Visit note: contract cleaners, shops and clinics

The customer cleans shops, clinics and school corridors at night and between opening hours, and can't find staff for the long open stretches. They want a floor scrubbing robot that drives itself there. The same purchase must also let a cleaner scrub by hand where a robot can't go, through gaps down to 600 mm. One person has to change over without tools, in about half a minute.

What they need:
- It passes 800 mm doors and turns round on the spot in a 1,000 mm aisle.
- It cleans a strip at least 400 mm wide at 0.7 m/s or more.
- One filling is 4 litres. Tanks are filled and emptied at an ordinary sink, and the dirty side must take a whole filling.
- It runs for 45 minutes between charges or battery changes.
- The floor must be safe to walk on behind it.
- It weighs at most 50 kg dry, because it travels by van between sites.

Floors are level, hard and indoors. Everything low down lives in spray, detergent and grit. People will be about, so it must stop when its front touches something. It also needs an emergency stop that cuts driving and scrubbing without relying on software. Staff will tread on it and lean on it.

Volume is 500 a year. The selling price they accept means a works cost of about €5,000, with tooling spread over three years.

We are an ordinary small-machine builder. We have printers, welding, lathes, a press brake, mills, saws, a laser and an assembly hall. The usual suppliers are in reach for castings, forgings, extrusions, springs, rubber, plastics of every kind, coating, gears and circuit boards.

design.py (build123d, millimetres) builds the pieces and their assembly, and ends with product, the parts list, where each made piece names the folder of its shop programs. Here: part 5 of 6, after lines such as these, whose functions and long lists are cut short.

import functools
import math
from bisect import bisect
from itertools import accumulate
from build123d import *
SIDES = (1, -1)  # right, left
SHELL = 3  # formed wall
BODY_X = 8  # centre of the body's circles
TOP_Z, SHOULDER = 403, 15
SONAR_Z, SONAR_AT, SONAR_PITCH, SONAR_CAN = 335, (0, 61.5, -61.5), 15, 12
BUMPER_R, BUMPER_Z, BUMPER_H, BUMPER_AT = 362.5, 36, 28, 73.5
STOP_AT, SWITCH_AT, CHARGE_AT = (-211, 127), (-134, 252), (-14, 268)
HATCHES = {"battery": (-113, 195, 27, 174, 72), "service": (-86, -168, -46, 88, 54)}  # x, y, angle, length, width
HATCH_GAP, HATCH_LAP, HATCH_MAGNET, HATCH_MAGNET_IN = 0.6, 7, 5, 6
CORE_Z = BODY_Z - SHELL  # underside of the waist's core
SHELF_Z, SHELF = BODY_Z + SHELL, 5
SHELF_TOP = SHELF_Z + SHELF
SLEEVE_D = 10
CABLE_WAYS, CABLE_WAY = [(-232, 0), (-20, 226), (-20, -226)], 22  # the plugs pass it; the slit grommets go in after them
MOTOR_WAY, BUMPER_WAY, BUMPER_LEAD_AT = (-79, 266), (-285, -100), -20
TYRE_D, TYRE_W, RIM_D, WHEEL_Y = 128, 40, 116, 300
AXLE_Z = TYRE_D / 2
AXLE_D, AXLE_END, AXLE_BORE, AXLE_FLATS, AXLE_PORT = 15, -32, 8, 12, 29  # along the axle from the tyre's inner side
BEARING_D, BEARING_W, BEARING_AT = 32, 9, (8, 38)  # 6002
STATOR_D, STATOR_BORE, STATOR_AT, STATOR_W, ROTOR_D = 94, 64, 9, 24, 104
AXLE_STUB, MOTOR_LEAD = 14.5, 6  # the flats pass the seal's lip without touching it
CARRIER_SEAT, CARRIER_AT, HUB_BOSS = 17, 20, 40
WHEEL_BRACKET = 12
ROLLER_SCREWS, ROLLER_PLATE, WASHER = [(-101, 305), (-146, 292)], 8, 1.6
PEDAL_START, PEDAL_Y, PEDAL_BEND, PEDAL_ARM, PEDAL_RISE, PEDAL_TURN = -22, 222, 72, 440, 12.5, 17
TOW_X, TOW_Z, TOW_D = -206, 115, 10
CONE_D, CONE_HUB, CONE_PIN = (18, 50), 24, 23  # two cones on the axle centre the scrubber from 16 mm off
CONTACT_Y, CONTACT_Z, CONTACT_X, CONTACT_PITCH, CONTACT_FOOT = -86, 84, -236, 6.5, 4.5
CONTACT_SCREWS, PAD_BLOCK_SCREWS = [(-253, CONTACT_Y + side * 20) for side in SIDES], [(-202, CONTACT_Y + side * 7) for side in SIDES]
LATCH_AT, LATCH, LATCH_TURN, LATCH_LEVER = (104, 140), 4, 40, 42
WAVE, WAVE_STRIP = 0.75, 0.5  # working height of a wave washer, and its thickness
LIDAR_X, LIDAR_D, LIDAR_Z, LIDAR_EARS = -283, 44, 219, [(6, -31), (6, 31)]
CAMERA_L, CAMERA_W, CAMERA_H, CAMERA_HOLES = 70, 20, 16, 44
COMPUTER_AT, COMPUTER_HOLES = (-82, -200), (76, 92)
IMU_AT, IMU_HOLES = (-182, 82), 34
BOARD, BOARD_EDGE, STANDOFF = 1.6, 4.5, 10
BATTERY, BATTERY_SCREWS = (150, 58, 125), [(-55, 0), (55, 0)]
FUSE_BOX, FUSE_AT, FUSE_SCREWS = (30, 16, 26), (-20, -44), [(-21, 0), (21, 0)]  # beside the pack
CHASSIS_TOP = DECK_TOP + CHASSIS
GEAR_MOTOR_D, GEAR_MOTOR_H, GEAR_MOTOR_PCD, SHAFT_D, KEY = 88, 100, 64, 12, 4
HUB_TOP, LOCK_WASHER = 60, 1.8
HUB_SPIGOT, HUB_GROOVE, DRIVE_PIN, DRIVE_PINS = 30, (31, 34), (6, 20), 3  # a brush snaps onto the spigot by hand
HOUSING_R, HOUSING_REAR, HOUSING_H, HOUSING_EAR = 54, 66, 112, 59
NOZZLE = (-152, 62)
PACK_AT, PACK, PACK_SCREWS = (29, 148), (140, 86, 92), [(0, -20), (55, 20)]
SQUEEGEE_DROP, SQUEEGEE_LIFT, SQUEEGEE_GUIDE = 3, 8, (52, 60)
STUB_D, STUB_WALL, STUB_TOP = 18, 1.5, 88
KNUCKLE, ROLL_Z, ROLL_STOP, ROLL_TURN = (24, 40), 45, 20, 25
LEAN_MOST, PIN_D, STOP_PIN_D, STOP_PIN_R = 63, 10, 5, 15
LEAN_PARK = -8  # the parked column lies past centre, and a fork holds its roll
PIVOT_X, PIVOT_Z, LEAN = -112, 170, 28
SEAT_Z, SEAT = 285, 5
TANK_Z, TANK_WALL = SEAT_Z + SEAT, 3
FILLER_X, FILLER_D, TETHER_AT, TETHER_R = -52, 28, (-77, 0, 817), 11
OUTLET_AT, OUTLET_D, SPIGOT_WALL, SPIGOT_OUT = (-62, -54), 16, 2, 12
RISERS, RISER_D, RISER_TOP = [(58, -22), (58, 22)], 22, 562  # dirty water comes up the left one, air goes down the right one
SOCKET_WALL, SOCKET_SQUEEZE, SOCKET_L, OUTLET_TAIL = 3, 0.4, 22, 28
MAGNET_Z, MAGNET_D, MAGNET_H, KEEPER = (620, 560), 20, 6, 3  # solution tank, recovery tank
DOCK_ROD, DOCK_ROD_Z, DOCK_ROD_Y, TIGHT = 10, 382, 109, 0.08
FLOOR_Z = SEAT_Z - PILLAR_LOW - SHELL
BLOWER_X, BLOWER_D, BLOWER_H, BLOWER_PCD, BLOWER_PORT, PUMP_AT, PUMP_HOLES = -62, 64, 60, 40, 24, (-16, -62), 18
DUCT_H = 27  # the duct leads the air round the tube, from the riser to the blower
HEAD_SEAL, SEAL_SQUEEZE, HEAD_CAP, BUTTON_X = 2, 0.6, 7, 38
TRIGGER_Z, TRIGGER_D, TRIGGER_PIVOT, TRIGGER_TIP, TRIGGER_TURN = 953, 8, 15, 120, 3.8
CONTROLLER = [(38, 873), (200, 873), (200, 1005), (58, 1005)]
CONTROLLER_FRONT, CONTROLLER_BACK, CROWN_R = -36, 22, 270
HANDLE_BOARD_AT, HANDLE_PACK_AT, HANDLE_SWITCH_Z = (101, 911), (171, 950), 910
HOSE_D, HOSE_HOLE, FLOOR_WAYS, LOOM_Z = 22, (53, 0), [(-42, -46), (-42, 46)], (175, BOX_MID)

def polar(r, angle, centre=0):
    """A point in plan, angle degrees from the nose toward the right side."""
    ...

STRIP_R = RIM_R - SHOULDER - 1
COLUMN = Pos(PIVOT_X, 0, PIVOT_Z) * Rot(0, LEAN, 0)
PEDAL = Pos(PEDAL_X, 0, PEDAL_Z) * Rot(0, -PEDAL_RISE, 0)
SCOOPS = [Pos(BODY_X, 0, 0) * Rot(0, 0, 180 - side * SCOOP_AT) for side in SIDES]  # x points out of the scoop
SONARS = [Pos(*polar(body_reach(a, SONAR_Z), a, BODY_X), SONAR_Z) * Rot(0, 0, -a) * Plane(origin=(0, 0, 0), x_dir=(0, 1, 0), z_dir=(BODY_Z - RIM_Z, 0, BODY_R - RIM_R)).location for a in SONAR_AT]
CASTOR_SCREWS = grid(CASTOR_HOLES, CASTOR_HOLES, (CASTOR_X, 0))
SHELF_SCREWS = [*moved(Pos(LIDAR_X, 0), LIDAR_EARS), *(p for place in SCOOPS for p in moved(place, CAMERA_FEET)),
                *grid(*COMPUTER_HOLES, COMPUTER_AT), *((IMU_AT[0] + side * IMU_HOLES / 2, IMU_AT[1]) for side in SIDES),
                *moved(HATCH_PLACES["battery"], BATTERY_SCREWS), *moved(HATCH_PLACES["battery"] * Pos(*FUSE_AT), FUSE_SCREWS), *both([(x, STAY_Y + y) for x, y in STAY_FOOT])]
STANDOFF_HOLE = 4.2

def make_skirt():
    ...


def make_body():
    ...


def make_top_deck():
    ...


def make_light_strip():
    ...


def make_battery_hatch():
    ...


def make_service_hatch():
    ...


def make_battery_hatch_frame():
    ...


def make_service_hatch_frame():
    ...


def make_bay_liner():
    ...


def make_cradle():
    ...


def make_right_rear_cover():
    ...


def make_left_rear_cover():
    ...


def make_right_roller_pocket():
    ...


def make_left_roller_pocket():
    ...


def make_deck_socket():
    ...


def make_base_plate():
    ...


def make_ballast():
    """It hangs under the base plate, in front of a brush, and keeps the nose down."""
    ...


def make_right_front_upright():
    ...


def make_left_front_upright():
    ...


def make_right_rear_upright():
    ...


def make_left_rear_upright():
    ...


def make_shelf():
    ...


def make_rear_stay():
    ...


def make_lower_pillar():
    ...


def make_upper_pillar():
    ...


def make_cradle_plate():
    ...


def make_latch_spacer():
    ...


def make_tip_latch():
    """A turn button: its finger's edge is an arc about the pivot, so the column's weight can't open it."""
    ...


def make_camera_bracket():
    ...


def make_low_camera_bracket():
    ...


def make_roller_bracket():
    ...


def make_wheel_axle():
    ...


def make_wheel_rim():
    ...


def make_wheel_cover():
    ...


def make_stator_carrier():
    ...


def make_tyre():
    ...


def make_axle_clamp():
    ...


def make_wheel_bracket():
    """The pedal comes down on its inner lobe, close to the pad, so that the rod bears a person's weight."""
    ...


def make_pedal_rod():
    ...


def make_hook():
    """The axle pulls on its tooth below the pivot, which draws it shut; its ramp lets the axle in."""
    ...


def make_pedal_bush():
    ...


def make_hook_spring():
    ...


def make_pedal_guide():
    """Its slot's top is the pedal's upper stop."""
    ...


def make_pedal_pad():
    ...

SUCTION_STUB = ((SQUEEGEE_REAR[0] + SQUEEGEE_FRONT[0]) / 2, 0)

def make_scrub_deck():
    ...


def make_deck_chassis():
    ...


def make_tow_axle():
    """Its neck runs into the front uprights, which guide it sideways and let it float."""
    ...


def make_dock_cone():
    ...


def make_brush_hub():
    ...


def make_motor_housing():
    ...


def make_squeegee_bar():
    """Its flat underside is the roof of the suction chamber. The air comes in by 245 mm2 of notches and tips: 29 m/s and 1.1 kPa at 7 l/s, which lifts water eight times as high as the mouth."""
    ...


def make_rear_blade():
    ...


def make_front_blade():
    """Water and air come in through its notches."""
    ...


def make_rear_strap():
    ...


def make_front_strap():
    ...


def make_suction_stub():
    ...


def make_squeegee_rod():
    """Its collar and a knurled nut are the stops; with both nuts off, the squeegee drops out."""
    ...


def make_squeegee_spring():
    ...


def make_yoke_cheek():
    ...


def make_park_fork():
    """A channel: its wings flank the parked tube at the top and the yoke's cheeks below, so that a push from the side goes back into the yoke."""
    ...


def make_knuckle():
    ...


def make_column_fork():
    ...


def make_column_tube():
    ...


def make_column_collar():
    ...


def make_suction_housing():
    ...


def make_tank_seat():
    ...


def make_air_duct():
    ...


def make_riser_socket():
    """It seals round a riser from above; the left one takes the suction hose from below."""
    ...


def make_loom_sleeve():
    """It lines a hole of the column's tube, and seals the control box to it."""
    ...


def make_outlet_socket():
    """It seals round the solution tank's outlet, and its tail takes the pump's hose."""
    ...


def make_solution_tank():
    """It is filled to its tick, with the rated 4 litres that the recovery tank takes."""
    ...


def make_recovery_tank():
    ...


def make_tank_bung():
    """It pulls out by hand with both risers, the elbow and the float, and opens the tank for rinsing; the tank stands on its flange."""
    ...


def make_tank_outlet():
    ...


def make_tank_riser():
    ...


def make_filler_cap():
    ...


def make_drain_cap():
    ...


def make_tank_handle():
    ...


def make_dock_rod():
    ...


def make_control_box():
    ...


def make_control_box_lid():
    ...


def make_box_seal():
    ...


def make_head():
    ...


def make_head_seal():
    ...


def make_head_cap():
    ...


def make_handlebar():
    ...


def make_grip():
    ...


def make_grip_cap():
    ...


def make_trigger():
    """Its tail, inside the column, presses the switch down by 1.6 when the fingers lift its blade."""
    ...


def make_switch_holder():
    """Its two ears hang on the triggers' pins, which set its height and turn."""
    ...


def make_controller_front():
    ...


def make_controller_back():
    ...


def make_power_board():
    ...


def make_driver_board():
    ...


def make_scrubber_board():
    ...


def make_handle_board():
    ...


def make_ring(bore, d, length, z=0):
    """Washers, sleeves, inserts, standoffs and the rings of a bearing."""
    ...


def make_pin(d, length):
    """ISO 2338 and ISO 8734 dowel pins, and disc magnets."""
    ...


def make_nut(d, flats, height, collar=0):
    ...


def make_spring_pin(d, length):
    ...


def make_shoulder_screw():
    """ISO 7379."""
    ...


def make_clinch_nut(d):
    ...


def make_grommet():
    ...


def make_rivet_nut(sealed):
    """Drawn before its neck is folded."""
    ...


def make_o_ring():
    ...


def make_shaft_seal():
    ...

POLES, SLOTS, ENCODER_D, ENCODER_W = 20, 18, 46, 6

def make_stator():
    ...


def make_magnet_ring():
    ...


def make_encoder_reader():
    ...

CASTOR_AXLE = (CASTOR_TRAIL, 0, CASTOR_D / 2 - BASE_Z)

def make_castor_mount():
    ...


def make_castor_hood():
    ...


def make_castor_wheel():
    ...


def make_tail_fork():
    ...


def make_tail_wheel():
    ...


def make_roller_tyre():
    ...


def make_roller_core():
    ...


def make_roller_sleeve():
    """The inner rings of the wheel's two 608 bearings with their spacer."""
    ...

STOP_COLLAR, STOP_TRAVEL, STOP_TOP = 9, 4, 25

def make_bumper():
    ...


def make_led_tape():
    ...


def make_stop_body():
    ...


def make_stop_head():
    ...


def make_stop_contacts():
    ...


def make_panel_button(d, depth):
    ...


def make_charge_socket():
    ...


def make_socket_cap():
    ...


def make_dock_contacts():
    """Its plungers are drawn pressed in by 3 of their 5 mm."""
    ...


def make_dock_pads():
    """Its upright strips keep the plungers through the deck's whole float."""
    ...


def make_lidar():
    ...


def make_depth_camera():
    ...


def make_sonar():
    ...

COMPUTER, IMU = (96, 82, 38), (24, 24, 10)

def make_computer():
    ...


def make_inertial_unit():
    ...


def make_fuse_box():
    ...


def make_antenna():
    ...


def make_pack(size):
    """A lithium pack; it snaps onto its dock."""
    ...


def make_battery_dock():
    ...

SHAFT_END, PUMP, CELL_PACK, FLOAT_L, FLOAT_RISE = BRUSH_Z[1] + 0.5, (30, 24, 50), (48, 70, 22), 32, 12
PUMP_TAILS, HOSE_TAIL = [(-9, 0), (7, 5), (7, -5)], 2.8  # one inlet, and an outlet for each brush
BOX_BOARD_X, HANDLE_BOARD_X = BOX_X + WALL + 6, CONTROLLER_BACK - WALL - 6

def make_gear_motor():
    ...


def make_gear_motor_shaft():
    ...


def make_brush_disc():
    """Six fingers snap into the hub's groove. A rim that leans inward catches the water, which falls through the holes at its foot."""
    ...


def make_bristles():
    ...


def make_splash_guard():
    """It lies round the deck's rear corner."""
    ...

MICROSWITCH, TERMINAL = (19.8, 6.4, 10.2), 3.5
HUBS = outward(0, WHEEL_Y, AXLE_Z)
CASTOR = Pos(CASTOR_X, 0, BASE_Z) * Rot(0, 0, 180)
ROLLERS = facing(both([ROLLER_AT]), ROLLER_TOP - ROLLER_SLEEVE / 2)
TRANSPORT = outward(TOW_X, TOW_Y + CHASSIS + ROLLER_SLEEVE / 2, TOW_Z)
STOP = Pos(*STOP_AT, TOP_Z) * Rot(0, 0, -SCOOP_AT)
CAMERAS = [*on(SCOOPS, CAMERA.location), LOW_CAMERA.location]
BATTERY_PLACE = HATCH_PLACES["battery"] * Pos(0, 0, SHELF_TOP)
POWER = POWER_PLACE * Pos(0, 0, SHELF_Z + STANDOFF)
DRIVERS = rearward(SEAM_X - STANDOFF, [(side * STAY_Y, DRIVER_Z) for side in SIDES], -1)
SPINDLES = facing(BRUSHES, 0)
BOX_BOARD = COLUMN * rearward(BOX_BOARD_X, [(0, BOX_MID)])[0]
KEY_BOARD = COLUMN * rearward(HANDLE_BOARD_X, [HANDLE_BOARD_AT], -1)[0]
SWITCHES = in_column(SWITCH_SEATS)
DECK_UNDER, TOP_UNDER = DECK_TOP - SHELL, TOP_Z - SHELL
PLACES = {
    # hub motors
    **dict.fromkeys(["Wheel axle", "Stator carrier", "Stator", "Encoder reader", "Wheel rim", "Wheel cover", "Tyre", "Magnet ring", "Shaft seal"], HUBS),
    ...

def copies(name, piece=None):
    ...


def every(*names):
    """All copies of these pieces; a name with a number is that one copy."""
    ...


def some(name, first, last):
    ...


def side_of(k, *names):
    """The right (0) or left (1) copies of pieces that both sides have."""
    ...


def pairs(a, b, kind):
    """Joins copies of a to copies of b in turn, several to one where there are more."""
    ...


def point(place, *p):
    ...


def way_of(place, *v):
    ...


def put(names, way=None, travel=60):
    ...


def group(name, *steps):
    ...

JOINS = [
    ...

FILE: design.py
    *pairs("Head seal", "Head cap", "glue"), *pairs("Grip", "Handlebar", "press"), *pairs("Grip cap", "Handlebar", "press"), *pairs("Keypad", "Controller back", "glue"),
    *pairs("Battery", "Battery dock", "snap"), *pairs("Scrubber pack", "Pack dock", "snap"),
]

ABOVE, BELOW, FRONT, REAR, RIGHT, LEFT = (0, 0, 1), (0, 0, -1), (-1, 0, 0), (1, 0, 0), (0, 1, 0), (0, -1, 0)
TOP_END, FOOT_END, FACE, BACK = (way_of(COLUMN, *v) for v in (ABOVE, BELOW, FRONT, REAR))  # the same ways on the leaning column
HANDS = [(0, "right", RIGHT, LEFT), (1, "left", LEFT, RIGHT)]


def hub_motor_steps(k, side, out, inward):
    one = functools.partial(side_of, k)
    return [
        group(f"{side} stator", put(one("Wheel axle")), put(one("Lead seal"), inward, 20), put(one("Stator carrier"), out), put(one("Encoder reader"), inward, 70), put(one("Stator"), out)),
        group(f"{side} wheel cover", put(one("Wheel cover")), put(one("Cover bearing cone", "Cover bearing cup"), inward, 20), put(one("O-ring"), inward, 20)),
        group(f"{side} hub motor", put(one("Wheel rim")), put(one("Tyre"), out), put(one("Rim bearing cone", "Rim bearing cup"), out), put(one("Shaft seal"), inward, 20),
              put(one("Encoder ring"), out), put(one("Magnet ring"), out), put(f"@{side} stator", out, 90), put(f"@{side} wheel cover", out, 30), put(one("Wheel cover screw"), out, 30)),
    ]


def camera_steps(k, bracket, *nuts):
    place = CAMERAS[k]
    return group(f"camera {k + 1}", put(bracket), *(put(nut, ABOVE, 6) for nut in nuts), put(f"Depth camera-{k + 1}", way_of(place, *ABOVE), 30), put(some("Camera screw", 2 * k + 1, 2 * k + 2), way_of(place, *BELOW), 12))


ORDER = [
    *(step for hand in HANDS for step in hub_motor_steps(*hand)),
    camera_steps(0, "Camera bracket-1"), camera_steps(1, "Camera bracket-2"), camera_steps(2, "Low camera bracket", "Castor nut"),
    *(group(f"{side} front upright", put(f"{side.title()} front upright"), put(side_of(k, "Front upright nut"), ABOVE, 10), put(side_of(k, "Pedal bush"), inward, 30)) for k, side, out, inward in HANDS),
    group("hook", put("Hook"), put("Spring pilot-2", BELOW, 20)),
    group("right rear upright", put("Right rear upright"), put(side_of(0, "Rear upright nut"), BELOW, 10), put("Guide nut", RIGHT, 40), put("Pedal guide", LEFT, 80), put("Guide screw", LEFT, 60)),
    group("left rear upright", put("Left rear upright"), put(side_of(1, "Rear upright nut"), BELOW, 10)),
    *(group(f"{side} roller", put(side_of(k, "Roller bracket")), put([*side_of(k, "Roller tyre", "Roller sleeve"), f"{side.title()} roller core"], ABOVE, 40),
            put(side_of(k, "Roller washer"), ABOVE, 10), put(side_of(k, "Roller bolt"), ABOVE, 40))
      for k, side, _, _ in HANDS),
    group("skirt", put("Skirt"), put(["Right roller pocket", "Left roller pocket"], BELOW, 120), put("Bumper", FRONT, 300)),
    group("shelf", put("Shelf"), put(some("Standoff", 1, 4), BELOW, 20), put(some("Grommet", 1, 3), ABOVE, 20), put("Power board", ABOVE, 30), put(some("Board screw", 1, 4), ABOVE, 20),
          put(["Lidar", "Computer", "Inertial unit", "Battery dock", "Fuse box", "@camera 1", "@camera 2"], ABOVE, 80), put(some("Shelf screw", 1, len(SHELF_SCREWS) - 4), ABOVE, 60)),
    *(group(f"{side} driver", put(side_of(k, "Rear stay")), put(side_of(k, "Deck nut"), BELOW, 8), put(side_of(k, "Rear cover nut"), FRONT, 50),
            put(some("Standoff", 5 + 4 * k, 8 + 4 * k), REAR, 20), put(side_of(k, "Driver board"), FRONT, 50), put(some("Board screw", 5 + 4 * k, 8 + 4 * k), FRONT, 50)) for k, side, _, _ in HANDS),
    group("cradle plate", put("Cradle plate"), *(put(name, ABOVE, 30) for name in ("Latch spacer", "Lower wave washer", "Tip latch", "Upper wave washer", "Latch screw")),
          put("Latch nut", BELOW, 20)),
    group("cradle", put("Cradle"), put("Cradle insert", BELOW, 120), put("@cradle plate", BELOW, 120), put("Upper pillar", BELOW, 120)),
    *(group(f"{which} hatch", put(f"{which.title()} hatch"), put(some("Hatch magnet", 2 * k + 1, 2 * k + 2), BELOW, 10)) for k, which in enumerate(HATCHES)),
    group("top deck", put("Top deck"), put("Light strip", ABOVE, 40), put(["Battery hatch frame", "Service hatch frame", "LED tape", "Antenna", "Charge socket"], BELOW, 40),
          put("Frame magnet", BELOW, 30), put(["Stop button", "Stop button head", "Main switch", "Charge socket nut"], ABOVE, 50), put(["Stop button nut", "Main switch nut"], BELOW, 40),
          put("Stop contacts", BELOW, 40), put("Socket cap", ABOVE, 20), put("@cradle", ABOVE, 40), put(some("Lower pillar", 1, 4), BELOW, 60)),
    # the scrubber
    group("yoke", put("Knuckle"), put(["Pitch pin", "Lean stop pin"], RIGHT), put("Yoke cheek-1", RIGHT, 30), put("Yoke cheek-2", LEFT, 30)),
    group("squeegee", put("Squeegee bar"), put(["Suction stub", "Squeegee rod"], ABOVE, 40), put("Squeegee spring", ABOVE, 110), put(["Trailer fork", "Trailer wheel"], BELOW, 40), put("Trailer screw", BELOW, 40),
          put("Rear blade", BELOW, 40), put("Rear strap", BELOW, 40), put("Front blade", FRONT, 60), put("Front strap", FRONT, 60),
          *(put(f"Strap screw-{k + 1}", way_of(place, *ABOVE), 20) for k, place in enumerate(PLACES["Strap screw"]))),
    group("tow axle", put("Tow axle"), put("Dock cone-1", RIGHT, 140), put("Dock cone-2", LEFT, 140), put("Cone pin", FRONT, 40)),
    group("deck", put("Scrub deck"), put("Splash guard-1", RIGHT, 20), put("Splash guard-2", LEFT, 20)),
    *(group(f"{side} hub", put(side_of(k, "Brush hub")), put(side_of(k, "Drive pin"), BELOW, 20)) for k, side, _, _ in HANDS),
    group("tank seat", put("Tank seat"), put(["Riser socket", "Outlet socket"], TOP_END, 30), put("Air duct", FOOT_END, 30), put(["Blower", "Pump"], FOOT_END, 40),
          put(["Blower screw", "Pump screw"], TOP_END, 45)),
    group("solution tank", put("Solution tank"), put("Tank outlet", FOOT_END, 20), put("Check valve", FOOT_END, 20), put("Keeper nut-1", BACK, 100), put("Keeper-1", BACK, 100), put("Filler cap", TOP_END, 30)),
    group("risers", put("Tank bung"), put("Tank riser", TOP_END, 40), put(["Float valve", "Inlet elbow"], TOP_END, 20)),
    group("recovery tank", put("Recovery tank"), put("Keeper nut-2", FACE, 130), put("Keeper-2", FACE, 130), put("Rivet nut", BACK, 40), put(["Drain cap", "Tank handle"], BACK, 40),
          put("Tank handle screw", BACK, 130), {"put": ["@risers"], "path": [way_of(COLUMN, *move) for move in ((0, 0, -170), (-13, 0, 0), (0, 0, -170))]}),
    group("box lid", put("Control box lid"), put("Box seal", FACE, 20)),
    group("trigger switches", put("Switch holder"), *(put(side_of(k, "Microswitch", "Microswitch lever"), TOP_END, 20) for k in (0, 1))),
    group("head cap", put("Head cap"), put("Head seal", FOOT_END, 40), put("Head button", TOP_END, 30), put("Head button nut", FOOT_END, 30)),
    group("controller", put("Controller back"), put(["Cell pack", "Keypad"], BACK, 20), put(["Cell pack screw", "Handle board", "Controller switch", "Knob insert"], FACE, 30),
          put(some("Small board screw", 5, 8), FACE, 30), put("Controller front", FACE), put("Controller screw", BACK)),
    group("column", put("Column tube"), put("Column collar", FOOT_END), put("Column fork", FOOT_END, 80), put("Fork pin", FACE, 80), put("Suction housing", TOP_END, 900),
          put("Loom sleeve-1", FACE, 25), put(some("Lower pillar", 5, 6), TOP_END, 900), put("@tank seat", TOP_END, 820), put("Seat screw", TOP_END, 730), put("Dock rod", RIGHT, 240),
          put("Tube nut-1", FACE, 120), put("Tank magnet-1", FACE, 120), put(some("Tube nut", 2, 4), BACK, 100), put("Tank magnet-2", BACK, 100),
          *({"put": [f"@{tank} tank"], "path": [way_of(COLUMN, 0, 0, SPIGOT_OUT + 0.5), way_of(COLUMN, reach, 0, 0)]} for tank, reach in (("recovery", 200), ("solution", -200))),
          put("Control box", BACK, 100), put(["Box screw", "Loom sleeve-2"], BACK, 100), put("Scrubber board", BACK, 100), put(some("Small board screw", 1, 4), BACK, 100), put("@box lid", BACK, 100),
          put("Lid screw", BACK, 100), put("@trigger switches", TOP_END, 80), put("Head", TOP_END, 130), put("Trigger-1", RIGHT, 110), put("Trigger-2", LEFT, 110), put("Trigger pin", BACK, 90),
          put("Handlebar", RIGHT, 270), put("Handlebar pin", BACK, 90), put("@head cap", TOP_END, 40), put("Cap screw", TOP_END, 40), put("Grip-1", RIGHT, 120), put("Grip-2", LEFT, 120),
          put("Grip cap-1", RIGHT, 20), put("Grip cap-2", LEFT, 20), put("@controller", RIGHT, 160), put("Controller knob", BACK, 30)),
    group("scrubber", put("Deck chassis"), put(["Pack dock", "Rod bearing", "Dock pads"], ABOVE, 30), put(["Rod bearing screw", *some("Contact screw", 3, 4)], ABOVE, 60),
          put("Pack dock screw", BELOW, 20), put("@deck", BELOW, 40),
          put(["Gear motor", "Gear motor shaft", "@yoke", "Park fork", "Nozzle"], ABOVE, 100), put(["Motor screw", "Yoke screw"], BELOW, 50), put("Motor housing", ABOVE, 130), put("Housing screw", BELOW, 50),
          put(["@right hub", "@left hub"], BELOW, 30), put("Hub washer", BELOW, 20), put("Hub lock washer", BELOW, 20), put("Hub screw", BELOW, 20), put(["Brush disc", "Bristles"], BELOW, 60),
          put("@squeegee", BELOW, 140), put("Squeegee nut", ABOVE, 30), put("@tow axle", ABOVE, 90),
          *(step for k, _, out, _ in HANDS for step in (put(side_of(k, "Transport tyre", "Transport core", "Transport sleeve"), out, 140), put(side_of(k, "Tow axle nut"), out, 120))),
          put("Scrubber pack", ABOVE, 120), put("@column", TOP_END, 120), put("Roll pin", BACK, 120)),
    # the carrier
    put("Base plate"), put(["Wheel bracket", "@camera 3", "@right front upright", "@left front upright", "Spring pilot-1", "Dock contacts", *some("Grommet", 4, 6)], ABOVE, 40),
    put(some("Contact screw", 1, 2), ABOVE, 30),
    put(["Wheel bracket screw", "Front upright screw", "Tail fork", "Tail wheel", "Castor mount", "Castor hood", "Castor wheel", "Ballast"], BELOW, 30), put("Tail screw", BELOW, 80), put("Ballast screw", ABOVE, 30),
    *({"put": [f"Castor screw-{k + 1}"], "path": [[0, 0, -12.3], [0, 4 * y, 0]]} for k, (_, y) in enumerate(CASTOR_SCREWS)),
    put("Hook spring", ABOVE, 180), put("@hook", ABOVE, 170), put("Pedal rod", RIGHT, 150), put("Hook pin", way_of(PEDAL, *ABOVE), 150),
    put("Pedal pad", way_of(PEDAL, *ABOVE)), put("Pad screw", way_of(PEDAL, *BELOW), 40),
    {"put": ["@right rear upright"], "path": [[0, 0, WHEEL_BRACKET + 1], [0, 140, 0]]}, put("@left rear upright", ABOVE, 40), put("Rear upright screw", ABOVE, 180),
    put(["@right hub motor", "@left hub motor"], BELOW, 140), put("Axle clamp", BELOW, 80), put("Clamp screw", BELOW, 90),
    put("@skirt", ABOVE, 240), put("Pocket screw", BELOW, 90), put("@right roller", RIGHT, 100), put("@left roller", LEFT, 100), put("Roller bracket screw", BELOW, 90),
    put("Body", ABOVE, 40), put("Waist sleeve", ABOVE, 160), put("@shelf", ABOVE, 180), put(["Shelf bolt", "Bay liner"], ABOVE, 170), put(["@right driver", "@left driver"], ABOVE, 160),
    put(some("Shelf screw", len(SHELF_SCREWS) - 3, len(SHELF_SCREWS)), ABOVE, 160), *(put(f"Sonar-{k + 1}", way_of(place, *ABOVE), 60) for k, place in enumerate(SONARS)),
    put("@top deck", ABOVE, 170), put(["Front pillar screw", "Rear pillar screw"], BELOW, 290),
    put("Deck socket", ABOVE, 20), put("Deck screw", ABOVE, 20), put(["Right rear cover", "Left rear cover"], (0.96, 0, 0.28), 40), put("Rear cover screw", REAR, 40),
    put("Battery", ABOVE, 280), put(["@battery hatch", "@service hatch"], ABOVE, 130),
    put("@scrubber", REAR, 520),
]


# ================================================================ bodies and joints

def hinge(name, base, place, axis=ABOVE, at=(0, 0, 0), **words):
    return {"name": name, "type": "hinge", "on": base, "moves": name, "at": point(place, *at), "axis": way_of(place, *axis), **words}


UNDOCK, PITCH_RANGE = 480, [LEAN_PARK - LEAN, LEAN_MOST - LEAN]
RELEASED = {"pedal": PEDAL_TURN, "right latch": LATCH_TURN, "left latch": LATCH_TURN}
BODIES = {
    "carrier": every("Base plate"),
    "castor": every("Castor hood"),
    "pedal": every("Pedal rod", "Hook", "Hook pin", "Spring pilot-2", "Pedal pad", "Pad screw"),
    "stop button": every("Stop button head"),
    "scrubber": every("Scrub deck", "Deck chassis", "Gear motor", "Motor screw", "Motor housing", "Housing screw", "Nozzle", "Pack dock", "Scrubber pack", "Pack dock screw", "Splash guard",
                      "Rod bearing", "Rod bearing screw", "Tow axle", "Dock cone", "Cone pin", "Dock pads", *some("Contact screw", 3, 4), "Transport sleeve", "Tow axle nut", "Yoke cheek", "Park fork",
                      "Yoke screw", "Squeegee spring"),
    "squeegee": every("Squeegee bar", "Rear blade", "Front blade", "Rear strap", "Front strap", "Strap screw", "Suction stub", "Squeegee rod", "Squeegee nut", "Trailer fork", "Trailer screw"),
    "column pitch": every("Knuckle", "Pitch pin", "Lean stop pin"),
    "column roll": every("Column fork", "Roll pin", "Fork pin", "Column tube", "Column collar", "Suction housing", "Lower pillar-5", "Lower pillar-6", "Tank seat", "Seat screw", "Blower", "Pump",
                         "Blower screw", "Pump screw", "Air duct", "Riser socket", "Outlet socket", "Check valve", "Float valve", "Inlet elbow", "Tank bung", "Loom sleeve", "Tube nut", "Keeper nut",
                         "Solution tank", "Recovery tank", "Tank outlet", "Tank riser", "Keeper", "Tank magnet", "Filler cap", "Drain cap", "Rivet nut", "Tank handle",
                         "Tank handle screw", "Dock rod", "Control box", "Control box lid", "Box seal", "Box screw", "Scrubber board", "Small board screw", "Lid screw", "Head", "Head seal", "Head cap", "Cap screw",
                         "Head button", "Head button nut", "Handlebar", "Handlebar pin", "Grip", "Grip cap", "Trigger pin", "Switch holder", "Microswitch", "Microswitch lever", "Controller front",
                         "Controller back", "Controller screw", "Controller switch", "Handle board", "Keypad", "Cell pack", "Cell pack screw", "Knob insert", "Controller knob"),
    **{f"{side} {body}": side_of(k, *names) for k, side, _, _ in HANDS for body, names in {
        "wheel": ("Wheel rim", "Wheel cover", "Tyre", "Magnet ring", "Encoder ring", "Shaft seal", "O-ring", "Rim bearing cup", "Cover bearing cup", "Wheel cover screw"),
        "castor wheel": ("Castor wheel",), "tail wheel": ("Tail wheel",), "latch": ("Tip latch",), "trigger": ("Trigger",), "transport wheel": ("Transport tyre", "Transport core"),
        "trailer wheel": ("Trailer wheel",), "brush": ("Gear motor shaft", "Brush hub", "Hub washer", "Hub lock washer", "Hub screw", "Brush disc", "Bristles", "Drive pin")}.items()},
    **{f"{side} roller": [*side_of(k, "Roller tyre"), f"{side.title()} roller core-1"] for k, side, _, _ in HANDS},
}

JOINTS = [
    hinge("castor", "carrier", CASTOR),
    hinge("pedal", "carrier", PEDAL, RIGHT, range=[0, PEDAL_TURN]),
    {"name": "stop button", "type": "slide", "on": "carrier", "moves": "stop button", "at": point(STOP), "axis": BELOW, "range": [0, STOP_TRAVEL]},
    # the scrubber stands on the floor and is only guided; its float up and down is no joint here
    {"name": "dock", "type": "slide", "on": "carrier", "moves": "scrubber", "at": [TOW_X, 0, TOW_Z], "axis": REAR, "range": [0, UNDOCK], "comes_out": True, "lifts_off": True, "after": RELEASED,
     "holds_by": ["Hook-1", "Tow axle-1"]},
    # the floor pushes the squeegee up against its springs; it hangs on its nuts when the deck is lifted
    {"name": "squeegee", "type": "slide", "on": "scrubber", "moves": "squeegee", "at": [SQUEEGEE_GUIDE[0], 0, CHASSIS_TOP], "axis": ABOVE, "range": [-SQUEEGEE_DROP, SQUEEGEE_LIFT], "holds_by": "load"},
    # as drawn the latches hold the column; out of the dock a hand does, or it is parked past centre on its forward stop, in the fork
    hinge("column pitch", "scrubber", COLUMN, RIGHT, range=PITCH_RANGE, after={**RELEASED, "dock": UNDOCK}, holds_by=["Tip latch-1", "Dock rod-1"]),
    hinge("column roll", "column pitch", COLUMN, REAR, (0, 0, ROLL_Z), range=[-ROLL_TURN, ROLL_TURN], after={**RELEASED, "dock": UNDOCK}, holds_by="hand"),
    *(joint for k, side, out, _ in HANDS for joint in (
        hinge(f"{side} wheel", "carrier", Pos(HUBS[k].position), LEFT),
        hinge(f"{side} castor wheel", "castor", CASTOR, RIGHT, CASTOR_AXLE),
        hinge(f"{side} tail wheel", "carrier", PLACES["Tail wheel"][k]),
        hinge(f"{side} roller", "carrier", ROLLERS[k]),
        hinge(f"{side} latch", "carrier", PLACES["Tip latch"][k], BELOW, range=[0, LATCH_TURN], holds_by=[f"Upper wave washer-{k + 1}", f"Tip latch-{k + 1}"]),
        hinge(f"{side} brush", "scrubber", SPINDLES[k], at=(0, 0, HUB_TOP)),
        hinge(f"{side} transport wheel", "scrubber", TRANSPORT[k]),
        hinge(f"{side} trailer wheel", "squeegee", PLACES["Trailer wheel"][k]),
        hinge(f"{side} trigger", "column roll", PLACES["Trigger"][k], REAR, (0, TRIGGER_PIVOT, 0), range=[0, TRIGGER_TURN], holds_by="hand"))),
]

STOPS = [
    *({"joint": "pedal", "at": at, "between": ["Pedal rod-1", other]} for at, other in ((0, "Pedal guide-1"), (PEDAL_TURN, "Wheel bracket-1"))),
    {"joint": "squeegee", "at": -SQUEEGEE_DROP, "between": ["Squeegee nut-1", "Rod bearing-1"]},
    {"joint": "squeegee", "at": SQUEEGEE_LIFT, "between": ["Squeegee rod-1", "Deck chassis-1"]},
    {"joint": "dock", "at": 0, "between": ["Tow axle-1", "Right front upright-1"]},
    *({"joint": "column pitch", "at": at, "between": ["Lean stop pin-1", "Yoke cheek-1"]} for at in PITCH_RANGE),
    *({"joint": "column roll", "at": at, "between": ["Column fork-1", "Knuckle-1"]} for at in (-ROLL_TURN, ROLL_TURN)),
    *({"joint": f"{side} latch", "at": at, "between": [f"Tip latch-{k + 1}", f"Latch screw-{2 * k + 2}"]} for k, side, _, _ in HANDS for at in (0, LATCH_TURN)),
    *({"joint": f"{side} trigger", "at": at, "between": [f"Trigger-{k + 1}", other]} for k, side, _, _ in HANDS for at, other in ((0, "Head-1"), (TRIGGER_TURN, f"Grip-{k + 1}"))),
]


# ================================================================ cables and hoses

# sockets on the boards
POWER_PLUGS = {"supply": (-42, 27), "right driver": (4, 28), "left driver": (16, 28), "right signals": (30, 30), "left signals": (45, 30), "computer": (55, 12), "charger": (-55, 16),
               "switch": (-55, 2), "stop": (-57, -10), "bumper": (-57, -20), "dock": (-42, -31), "light": (-29, -31), "sonar 1": (-14, -31), "sonar 2": (1, -31), "sonar 3": (16, -31)}
DRIVER_PLUGS = {"supply": (-24, -18), "signals": (-20, -34), "motor": (16, -14), "sensors": (-12, -19)}
SCRUBBER_PLUGS = {"right pack": (24, 15.5), "left pack": (-24, 15.5), "right brush": (37, -16), "left brush": (-37, -16), "blower": (6, -44), "pump": (24, -47), "head": (4, 47), "dock": (22, 47)}
HANDLE_PLUGS = {"cell": (29, -6), "switch": (29, 7), "keypad": (0, -12)}


def lead(d, *route, finish="black rubber"):
    """A cable through the corners of its route, each rounded; a name in the route is the body that the corners after it lie on."""
    body, corners = "carrier", []
    for stop in route:
        if isinstance(stop, str):
            body = stop
        else:
            corners.append((body, Vector(stop)))
    ways = [(b[1] - a[1]).normalized() for a, b in zip(corners, corners[1:])]
    through = [(*corners[0], ways[0])]
    for (body, p), before, after in zip(corners[1:], ways, ways[1:]):
        run = max(3.3 * d * math.tan(math.radians(before.get_angle(after) / 2)), 1)
        through += [(body, p - before * run, before), (body, p + after * run, after)]
    through.append((*corners[-1], ways[-1]))
    return {"d": d, "finish": finish, "through": [[body, [round(v, 2) for v in p], [round(v, 4) for v in way]] for body, p, way in through]}


def path(place, *corners):
    return [point(place, *p) for p in corners]


def socket(board, at, rise, pin=0):
    return path(board, *[(at[0] + pin, at[1], BOARD + z) for z in (0, rise)])

def to_power(plug, z, pin=0):
    return socket(POWER, POWER_PLUGS[plug], z - SHELF_Z - STANDOFF - BOARD, pin)[::-1]


def to_computer(port, z):
    """Down in front of the computer and into one of its eight ports."""
    x, y, low = COMPUTER_AT[0] - COMPUTER[0] / 2, COMPUTER_AT[1] + 31 - 9 * port, SHELF_TOP + 18
    return [(x - 15, y, z), (x - 15, y, low), (x, y, low)]


def service_loop(down, up, z, low=SHELF_TOP + 18):
    """Slack that lets the top deck be lifted over the pillars with its leads plugged in."""
    return [(*down, low), (*up, low), (*up, z)]


def motor_leads(k, side):
    """One sheath holds three phases of 1 mm2 and the cores of the Hall sensors and the encoder; they part at the board and in the axle."""
    way, drop = (CABLE_WAYS[1][0], side * CABLE_WAYS[1][1]), (MOTOR_WAY[0], side * MOTOR_WAY[1])
    plug, parting, outside = socket(DRIVERS[k], DRIVER_PLUGS["motor"], 34), AXLE_PORT - 6, AXLE_END - 20
    return [lead(MOTOR_LEAD, *plug, (*way, 290), (*way, 212), (*drop, 165), (*drop, 58), (-30, side * (WHEEL_Y + outside), AXLE_Z), *path(HUBS[k], (0, 0, outside), (0, 0, parting))),
            lead(2.8, *socket(DRIVERS[k], DRIVER_PLUGS["sensors"], 34), (Vector(plug[1]) + Vector(*way, 290)) / 2),
            *(lead(d, *path(HUBS[k], (x, y, parting), (x, y, z), (x, STATOR_BORE / 2, z)))
              for d, x, y, z in ((1.7, 0.9, 1.9, 29.2), (1.7, -0.9, 1.9, 29.2), (1.7, -1.5, 0.2, 31), (2.8, 0.6, -1, 32.4))),
            lead(1.5, *path(HUBS[k], (25.6, 5, 14), (24.6, 10.5, 14), (18, 18, 14), (18, 18, 31), (22.6, 22.6, 31)))]


def camera_lead(k, side, *rest):
    return lead(3, *path(CAMERAS[k], (0, 0, -CAMERA_H), (0, 0, -CAMERA_H - 15)), point(SCOOPS[k], 276, side * 48, 378), *rest)


def sonar_lead(k, z, *between):
    return lead(2.5, *path(SONARS[k], (SONAR_PITCH / 2, 0, -14), (SONAR_PITCH / 2, 0, -28)), *between, *to_power(f"sonar {k + 1}", z))


def down_the_tube(plug, y, z, out, pin=0, over=20):
    """From the scrubber board, over its hole, down the tube and out at its foot; y and z are its place in the sleeves."""
    middle, front = -1 - z, -12.5 - z  # between the rivet nuts, and in front of the dock rod
    bends = [(middle, LOOM_Z[1] + z), (middle, MAGNET_Z[1] - 30), (front, DOCK_ROD_Z + 40), (front, DOCK_ROD_Z - 40), (middle, SEAT_Z - 25), (middle, LOOM_Z[0] + z), (out, LOOM_Z[0] + z)]
    return ["column roll", *socket(BOX_BOARD, SCRUBBER_PLUGS[plug], over, pin), *path(COLUMN, (BOX_BOARD_X + BOARD + over, y, LOOM_Z[1] + z), *[(x, y, height) for x, height in bends])]


def past_the_joint(side, x, y, z, loop=-54):
    """From this height through the suction housing's floor, and in a loop beside the column's joint; x and y are its place in the bundle."""
    way = (FLOOR_WAYS[1][0] + x, side * (FLOOR_WAYS[1][1] + y))
    return [*path(COLUMN, (*way, z), (*way, FLOOR_Z - 25)), "column pitch", point(COLUMN, x + loop, way[1], 40), "scrubber"]


def to_head(d, y, *ends):
    over, z = 14, LOOM_Z[1] + 6.3
    return lead(d, "column roll", *socket(BOX_BOARD, SCRUBBER_PLUGS["head"], over, y), *path(COLUMN, (BOX_BOARD_X + BOARD + over, y, z), (0, y, z), (0, y, 860)), *ends)


PUMP_PORTS = [(PUMP_AT[0] + x, PUMP_AT[1] + y, SEAT_Z - PUMP[2] - 6) for x, y in PUMP_TAILS]
CORES = ((1.7, "red rubber"), (-1.7, "black rubber"))  # 2.5 mm2 each, side by side
FUSE_ENDS = [(FUSE_AT[0] + side * FUSE_BOX[0] / 2, FUSE_AT[1], 16) for side in SIDES]
CABLES = [
    # carrier: supply in 4 mm2
    lead(3.6, *path(BATTERY_PLACE, (36, -BATTERY[1] / 2, 4), (36, FUSE_AT[1], 8), FUSE_ENDS[0]), finish="red rubber"),
    lead(3.6, *path(BATTERY_PLACE, FUSE_ENDS[1], (-58, FUSE_AT[1], 16)), (-170, 70, 290), (-183, 0, 290), *to_power("supply", 290, 3.6), finish="red rubber"),
    lead(3.6, *path(BATTERY_PLACE, (-68, -BATTERY[1] / 2, 4), (-68, -40, 6)), (-164, 90, 274), (-183, 0, 279), *to_power("supply", 279, -3.6)),
    lead(6, *socket(DRIVERS[0], DRIVER_PLUGS["supply"], 26), (-15, 160, 302), (-125, 118, 302), (-178, 45, 302), (-184, -40, 302), *to_power("right driver", 302)),
    lead(3.5, *socket(DRIVERS[0], DRIVER_PLUGS["signals"], 20), (-12, 160, 316), (-125, 118, 316), (-178, 45, 316), (-184, -40, 316), (-160, -100, 316), *to_power("right signals", 312)),
    lead(6, *socket(DRIVERS[1], DRIVER_PLUGS["supply"], 50), (-70, -170, 326), *to_power("left driver", 326)),
    lead(3.5, *socket(DRIVERS[1], DRIVER_PLUGS["signals"], 50), (-76, -180, 336), *to_power("left signals", 336)),
    *(cable for k, side in enumerate(SIDES) for cable in motor_leads(k, side)),
    # top deck
    lead(4.5, (*CHARGE_AT, TOP_UNDER - 10), (*CHARGE_AT, 372), (-42, 280, 345), *service_loop((-50, 280), (-92, 278), 306), (-188, 222, 306), (-206, 180, 312), (-184, 128, 324), (-190, 20, 324), *to_power("charger", 324)),
    lead(3, (*SWITCH_AT, TOP_Z - 30), (*SWITCH_AT, 358), (-170, 236, 345), (-208, 196, 336), *service_loop((-212, 166), (-200, 142), 332, 290), (-192, 110, 332), (-194, 10, 332), *to_power("switch", 332)),
    lead(3, point(STOP, 5, 0, -44), *service_loop(point(STOP, 5, 0, 0)[:2], (-220, 90), 338), (-224, 20, 338), *to_power("stop", 338)),
    lead(2.5, (*polar(STRIP_R - 5, -14, BODY_X), TOP_UNDER - 1.5), *service_loop(polar(STRIP_R - 5, -14, BODY_X), (-254, -62), 345), *to_power("light", 345)),
    *(lead(1.5, point(place, 0, -side * 20, -1), *service_loop(*[point(place, x, -side * 20, 0)[:2] for x in (0, 14)], z, 310), *to_computer(port, z))
      for place, side, port, z in zip(PLACES["Antenna"], SIDES, (5, 6), (378, 384))),
    # sensors and computer
    lead(4, *to_power("computer", 306)[::-1], (-166, -165, 306), (-160, -181, 272), to_computer(1, 0)[-1]),
    lead(3, (*polar(349.5, BUMPER_LEAD_AT), BUMPER_Z + BUMPER_H / 2), (*BUMPER_WAY, 50), (*BUMPER_WAY, 140), (-278, -3, 178), (CABLE_WAYS[0][0], -3, 196), (CABLE_WAYS[0][0], -3, 290),
         *to_power("bumper", 290)),
    lead(3, *[(x, CONTACT_Y, CONTACT_Z) for x in (CONTACT_SCREWS[0][0] - 9, -275)], (-275, CONTACT_Y, 140), (-284, -8, 160), (-270, 0, 184), *[(CABLE_WAYS[0][0] + 4, 0, z) for z in (186, 298)],
         (-232, -50, 298), *to_power("dock", 298)),
    sonar_lead(0, 328, (-240, -104, 328)), sonar_lead(1, 350, (-190, 196, 350), (-204, 140, 350), (-226, 105, 350), (-230, 60, 350), (-226, -48, 350)), sonar_lead(2, 334),
    lead(3, (LIDAR_X + LIDAR_D / 2, 0, SHELF_TOP + 20), (-246, 0, SHELF_TOP + 20), (-246, -40, 312), *to_computer(2, 312)),
    camera_lead(0, 1, (-238, -20, 362), *to_computer(3, 362)), camera_lead(1, 1, *to_computer(7, 345)),
    lead(3, *path(CAMERAS[2], (0, 0, -CAMERA_H), (0, 0, -CAMERA_H - 26)), (-280, 2, 168), (CABLE_WAYS[0][0], 2, 192), (CABLE_WAYS[0][0], 2, 356), *to_computer(4, 356)),
    lead(2.5, (*IMU_AT, SHELF_TOP + IMU[2]), (*IMU_AT, 368), (-192, -20, 368), *to_computer(0, 368)),
    # scrubber
    *(cable for k, (side, name) in enumerate(zip(SIDES, ("right", "left"))) for core, colour in CORES for cable in (
        lead(3, *down_the_tube(f"{name} pack", side * (5.3 + core), 2, core - 47, side * 1.5 * core), *past_the_joint(side, core, 2, LOOM_Z[0] + 2, -42), (core - 122, side * 52, 150 + core),
             (core - 20, side * 52, 125 + core), *[(core - 20, side * y, CHASSIS_TOP + 4.5) for y in (70, PACK_AT[1] - PACK[1] / 2)], finish=colour),
        lead(3, *down_the_tube(f"{name} brush", side * (5.3 + core), -1.5, core - 47, side * 1.5 * core), *past_the_joint(side, core, -1.5, LOOM_Z[0] - 1.5), (-118, side * 62, 200 + core),
             *path(PLACES["Motor housing"][k], (HOUSING_REAR - 19, side * core, HOUSING_H + 20), (HOUSING_REAR - 19, side * core, HOUSING_H - 15), (GEAR_MOTOR_D / 2 - 2.5, side * core, 34)), finish=colour))),
    lead(3.5, *down_the_tube("blower", 0, -5, -72), point(COLUMN, -72, 0, SEAT_Z - DUCT_H - BLOWER_H)),
    lead(2.5, *down_the_tube("pump", 0, 2, -60), *path(COLUMN, (-60, -30, 192), (PUMP_AT[0], -54, 205), (PUMP_AT[0], -54, SEAT_Z - PUMP[2]))),
    lead(3, *down_the_tube("dock", 0, -1.5, -53, over=26), *past_the_joint(-1, -5.5, -2.5, LOOM_Z[0] - 1.5, -62), (-178, -60, 170), *[(x, CONTACT_Y, CONTACT_Z + 4) for x in (-182, CONTACT_X + 16)]),
    *(to_head(1.2, -side * y, *path(seat, (x, 0, -30), (x, 0, -TERMINAL))) for side, seat in zip(SIDES, SWITCHES) for x, y in ((0, 1.7), (8, 3.1))),
    to_head(1.8, 0, *path(COLUMN, (14, 0, 900), (14, 0, 945), (15.5, 5, 962), (15.5, 5, 1003), (BUTTON_X - 5, 0, 1003))),
    # water
    lead(4, "column roll", *path(COLUMN, (*OUTLET_AT, TANK_Z - OUTLET_TAIL), (OUTLET_AT[0], -50, 210), (*PUMP_PORTS[0][:2], 210), PUMP_PORTS[0]), finish="clear"),
    *(lead(4, "column roll", *path(COLUMN, PUMP_PORTS[k + 1], (*PUMP_PORTS[k + 1][:2], 192), *([(-38, -30, 192), (-40, 12, 192)] if side > 0 else [])), *past_the_joint(side, -5.8, 2.5, 188),
           (NOZZLE[0], side * (NOZZLE[1] - 6), 150), *[(NOZZLE[0], side * NOZZLE[1], z) for z in (100, CHASSIS_TOP + 9)], finish="clear") for k, side in enumerate(SIDES)),
    # a stretch hose, which follows the column's lean and roll
    lead(HOSE_D, "squeegee", (*SUCTION_STUB, STUB_TOP), "scrubber", (*SUCTION_STUB, 127), "column roll", *path(COLUMN, (*HOSE_HOLE, 55), (*HOSE_HOLE, 175), (*RISERS[0], 240), (*RISERS[0], TANK_Z - SOCKET_L)),
         finish="dark grey rubber"),
    # handle controller
    *(lead(1.4, "column roll", *path(COLUMN, *[(x, y, z + core) for x, y, z in start]), *socket(KEY_BOARD, (HANDLE_PLUGS[plug][0], HANDLE_PLUGS[plug][1] - core), rise)[::-1], finish=colour)
      for core, colour in ((1, "red rubber"), (-1, "black rubber")) for plug, rise, start in (
        ("cell", 20, [(CONTROLLER_BACK, *HANDLE_PACK_AT), (-8, *HANDLE_PACK_AT), (-8, 160, 925)]), ("switch", 14, [(0, CONTROLLER[1][0] - 14, HANDLE_SWITCH_Z)]))),
    lead(1.8, "column roll", *path(COLUMN, (CONTROLLER_BACK, 100, 950), (9, 100, 950), (8, 101, 938), (-10, 101, 938)), *socket(KEY_BOARD, HANDLE_PLUGS["keypad"], 22)[::-1]),
    # the filler cap's tether
    {"d": 1.8, "finish": "dark grey rubber", "through": [["column roll", point(spot, TETHER_R, 0, 0), way_of(spot, 0, 0, 1)]
                                                         for spot in (COLUMN * Pos(*TETHER_AT) * Rot(0, -turn, 0) for turn in range(15, 286, 45))]},
]


if __name__ == "__main__":
    assembly = Compound(children=[
        *copies("Skirt", make_skirt()),  # Skirt
        *copies("Body", make_body()),  # Body
        *copies("Top deck", make_top_deck()),  # Top deck
        *copies("Light strip", make_light_strip()),  # Light strip
        *copies("Cradle", make_cradle()),  # Cradle
        *copies("Right rear cover", make_right_rear_cover()),  # Right rear cover
        *copies("Left rear cover", make_left_rear_cover()),  # Left rear cover
        *copies("Bay liner", make_bay_liner()),  # Bay liner
        *copies("Right roller pocket", make_right_roller_pocket()),  # Right roller pocket
        *copies("Left roller pocket", make_left_roller_pocket()),  # Left roller pocket
        *copies("Battery hatch", make_battery_hatch()),  # Battery hatch
        *copies("Service hatch", make_service_hatch()),  # Service hatch
        *copies("Battery hatch frame", make_battery_hatch_frame()),  # Battery hatch frame
        *copies("Service hatch frame", make_service_hatch_frame()),  # Service hatch frame
        *copies("Deck socket", make_deck_socket()),  # Deck socket
        *copies("Base plate", make_base_plate()),  # Base plate
        *copies("Ballast", make_ballast()),  # Ballast
        *copies("Right front upright", make_right_front_upright()),  # Right front upright
        *copies("Left front upright", make_left_front_upright()),  # Left front upright
        *copies("Right rear upright", make_right_rear_upright()),  # Right rear upright
        *copies("Left rear upright", make_left_rear_upright()),  # Left rear upright
        *copies("Shelf", make_shelf()),  # Shelf
        *copies("Rear stay", make_rear_stay()),  # Rear stay
        *copies("Lower pillar", make_lower_pillar()),  # Lower pillar
        *copies("Upper pillar", make_upper_pillar()),  # Upper pillar
        *copies("Cradle plate", make_cradle_plate()),  # Cradle plate
        *copies("Tip latch", make_tip_latch()),  # Tip latch
        *copies("Latch spacer", make_latch_spacer()),  # Latch spacer
        *copies("Camera bracket", make_camera_bracket()),  # Camera bracket
        *copies("Low camera bracket", make_low_camera_bracket()),  # Low camera bracket
        *copies("Roller bracket", make_roller_bracket()),  # Roller bracket
        *copies("Wheel axle", make_wheel_axle()),  # Wheel axle
        *copies("Wheel rim", make_wheel_rim()),  # Wheel rim
        *copies("Wheel cover", make_wheel_cover()),  # Wheel cover
        *copies("Stator carrier", make_stator_carrier()),  # Stator carrier
        *copies("Tyre", make_tyre()),  # Tyre
        *copies("Axle clamp", make_axle_clamp()),  # Axle clamp
        *copies("Wheel bracket", make_wheel_bracket()),  # Wheel bracket
        *copies("Pedal rod", make_pedal_rod()),  # Pedal rod
        *copies("Hook", make_hook()),  # Hook
        *copies("Pedal bush", make_pedal_bush()),  # Pedal bush
        *copies("Hook spring", make_hook_spring()),  # Hook spring
        *copies("Pedal guide", make_pedal_guide()),  # Pedal guide
        *copies("Pedal pad", make_pedal_pad()),  # Pedal pad
        *copies("Scrub deck", make_scrub_deck()),  # Scrub deck
        *copies("Deck chassis", make_deck_chassis()),  # Deck chassis
        *copies("Tow axle", make_tow_axle()),  # Tow axle
        *copies("Dock cone", make_dock_cone()),  # Dock cone
        *copies("Brush hub", make_brush_hub()),  # Brush hub
        *copies("Motor housing", make_motor_housing()),  # Motor housing
        *copies("Squeegee bar", make_squeegee_bar()),  # Squeegee bar
        *copies("Rear blade", make_rear_blade()),  # Rear blade
        *copies("Front blade", make_front_blade()),  # Front blade
        *copies("Rear strap", make_rear_strap()),  # Rear strap
        *copies("Front strap", make_front_strap()),  # Front strap
        *copies("Suction stub", make_suction_stub()),  # Suction stub
        *copies("Squeegee rod", make_squeegee_rod()),  # Squeegee rod
        *copies("Squeegee spring", make_squeegee_spring()),  # Squeegee spring
        *copies("Yoke cheek", make_yoke_cheek()),  # Yoke cheek
        *copies("Park fork", make_park_fork()),  # Park fork
        *copies("Knuckle", make_knuckle()),  # Knuckle
        *copies("Column fork", make_column_fork()),  # Column fork
        *copies("Column tube", make_column_tube()),  # Column tube
        *copies("Column collar", make_column_collar()),  # Column collar
        *copies("Suction housing", make_suction_housing()),  # Suction housing
        *copies("Tank seat", make_tank_seat()),  # Tank seat
        *copies("Air duct", make_air_duct()),  # Air duct
        *copies("Riser socket", make_riser_socket()),  # Riser socket
        *copies("Outlet socket", make_outlet_socket()),  # Outlet socket
        *copies("Loom sleeve", make_loom_sleeve()),  # Loom sleeve
        *copies("Solution tank", make_solution_tank()),  # Solution tank
        *copies("Recovery tank", make_recovery_tank()),  # Recovery tank
        *copies("Tank bung", make_tank_bung()),  # Tank bung
        *copies("Tank outlet", make_tank_outlet()),  # Tank outlet
        *copies("Tank riser", make_tank_riser()),  # Tank riser
        *copies("Filler cap", make_filler_cap()),  # Filler cap
        *copies("Drain cap", make_drain_cap()),  # Drain cap
        *copies("Tank handle", make_tank_handle()),  # Tank handle
        *copies("Dock rod", make_dock_rod()),  # Dock rod
        *copies("Control box", make_control_box()),  # Control box
        *copies("Control box lid", make_control_box_lid()),  # Control box lid
        *copies("Box seal", make_box_seal()),  # Box seal
        *copies("Head", make_head()),  # Head
        *copies("Head seal", make_head_seal()),  # Head seal
        *copies("Head cap", make_head_cap()),  # Head cap
        *copies("Handlebar", make_handlebar()),  # Handlebar
        *copies("Grip", make_grip()),  # Grip
        *copies("Grip cap", make_grip_cap()),  # Grip cap
        *copies("Trigger", make_trigger()),  # Trigger
        *copies("Switch holder", make_switch_holder()),  # Switch holder
        *copies("Controller front", make_controller_front()),  # Controller front
        *copies("Controller back", make_controller_back()),  # Controller back
        *copies("Power board", make_power_board()),  # Power board
        *copies("Driver board", make_driver_board()),  # Driver board
        *copies("Scrubber board", make_scrubber_board()),  # Scrubber board
        *copies("Handle board", make_handle_board()),  # Handle board
        *copies("Stator", make_stator()),  # Stator
        *copies("Magnet ring", make_magnet_ring()),  # Magnet ring
        *copies("Encoder ring", make_ring(HUB_BOSS + 0.04, ENCODER_D, ENCODER_W)),  # Encoder ring
        *copies("Encoder reader", make_encoder_reader()),  # Encoder reader
        *copies("Rim bearing cone", make_ring(AXLE_D, 20.4, BEARING_W)),  # Rim bearing cone
        *copies("Rim bearing cup", make_ring(21, BEARING_D, BEARING_W)),  # Rim bearing cup
        *copies("Cover bearing cone", make_ring(AXLE_D, 20.4, BEARING_W)),  # Cover bearing cone
        *copies("Cover bearing cup", make_ring(21, BEARING_D, BEARING_W)),  # Cover bearing cup
        *copies("Shaft seal", make_shaft_seal()),  # Shaft seal
        *copies("O-ring", make_o_ring()),  # O-ring
        *copies("Castor mount", make_castor_mount()),  # Castor mount
        *copies("Castor hood", make_castor_hood()),  # Castor hood
        *copies("Castor wheel", make_castor_wheel()),  # Castor wheel
        *copies("Tail fork", make_tail_fork()),  # Tail fork
        *copies("Tail wheel", make_tail_wheel()),  # Tail wheel
        *copies("Roller tyre", make_roller_tyre()),  # Roller tyre
        *copies("Right roller core", make_roller_core()),  # Right roller core
        *copies("Left roller core", make_roller_core()),  # Left roller core
        *copies("Roller sleeve", make_roller_sleeve()),  # Roller sleeve
        *copies("Transport tyre", make_roller_tyre()),  # Transport tyre
        *copies("Transport core", make_roller_core()),  # Transport core
        *copies("Transport sleeve", make_roller_sleeve()),  # Transport sleeve
        *copies("Tow axle nut", make_nut(8, 13, 9.2, 2.4)),  # Tow axle nut
        *copies("Bumper", make_bumper()),  # Bumper
        *copies("LED tape", make_led_tape()),  # LED tape
        *copies("Waist sleeve", make_ring(6.4, SLEEVE_D, SHELF_Z - CORE_Z)),  # Waist sleeve
        *copies("Cradle insert", make_ring(6, 7, 8, -8)),  # Cradle insert
        *copies("Knob insert", make_ring(6, 7, 8, -8)),  # Knob insert
        *copies("Hatch magnet", make_pin(HATCH_MAGNET, 1.5)),  # Hatch magnet
        *copies("Frame magnet", make_pin(HATCH_MAGNET, SHELL)),  # Frame magnet
        *copies("Hook pin", make_spring_pin(3, 24)),  # Hook pin
        *copies("Cone pin", make_spring_pin(3, CONE_HUB)),  # Cone pin
        *copies("Dock contacts", make_dock_contacts()),  # Dock contacts
        *copies("Dock pads", make_dock_pads()),  # Dock pads
        *copies("Latch screw", make_shoulder_screw()),  # Latch screw
        *copies("Lower wave washer", make_ring(6.4, 12, WAVE_STRIP)),  # Lower wave washer
        *copies("Upper wave washer", make_ring(6.4, 12, WAVE_STRIP)),  # Upper wave washer
        *copies("Latch nut", make_nut(5, 8, 2.5)),  # Latch nut
        *copies("Castor nut", make_clinch_nut(4)),  # Castor nut
        *copies("Deck nut", make_clinch_nut(4)),  # Deck nut
        *copies("Rear cover nut", make_clinch_nut(4)),  # Rear cover nut
        *copies("Front upright nut", make_clinch_nut(5)),  # Front upright nut
        *copies("Guide nut", make_clinch_nut(5)),  # Guide nut
        *copies("Rear upright nut", make_clinch_nut(6)),  # Rear upright nut
        *copies("Roller washer", make_ring(8.4, 16, WASHER)),  # Roller washer
        *copies("Lead seal", make_ring(MOTOR_LEAD, AXLE_BORE + 0.8, 8)),  # Lead seal
        *copies("Lidar", make_lidar()),  # Lidar
        *copies("Depth camera", make_depth_camera()),  # Depth camera
        *copies("Sonar", make_sonar()),  # Sonar
        *copies("Computer", make_computer()),  # Computer
        *copies("Inertial unit", make_inertial_unit()),  # Inertial unit
        *copies("Antenna", make_antenna()),  # Antenna
        *copies("Battery dock", make_battery_dock()),  # Battery dock
        *copies("Battery", make_pack(BATTERY)),  # Battery
        *copies("Fuse box", make_fuse_box()),  # Fuse box
        *copies("Standoff", make_ring(3, STANDOFF_HOLE, STANDOFF)),  # Standoff
        *copies("Stop button", make_stop_body()),  # Stop button
        *copies("Stop button head", make_stop_head()),  # Stop button head
        *copies("Stop contacts", make_stop_contacts()),  # Stop contacts
        *copies("Stop button nut", make_ring(22, 29, 6)),  # Stop button nut
        *copies("Main switch", make_panel_button(19, 30)),  # Main switch
        *copies("Main switch nut", make_nut(19, 22, 3)),  # Main switch nut
        *copies("Charge socket", make_charge_socket()),  # Charge socket
        *copies("Charge socket nut", make_nut(12, 14, 2)),  # Charge socket nut
        *copies("Socket cap", make_socket_cap()),  # Socket cap
        *copies("Gear motor", make_gear_motor()),  # Gear motor
        *copies("Gear motor shaft", make_gear_motor_shaft()),  # Gear motor shaft
        *copies("Hub washer", make_ring(5.3, 15, 1)),  # Hub washer
        *copies("Hub lock washer", make_ring(5.4, 9, LOCK_WASHER)),  # Hub lock washer
        *copies("Grommet", make_grommet()),  # Grommet
        *copies("Rivet nut", make_rivet_nut(True)),  # Rivet nut
        *copies("Keeper nut", make_rivet_nut(True)),  # Keeper nut
        *copies("Tube nut", make_rivet_nut(False)),  # Tube nut
        *copies("Brush disc", make_brush_disc()),  # Brush disc
        *copies("Bristles", make_bristles()),  # Bristles
        *copies("Drive pin", make_pin(*DRIVE_PIN)),  # Drive pin
        *copies("Splash guard", make_splash_guard()),  # Splash guard
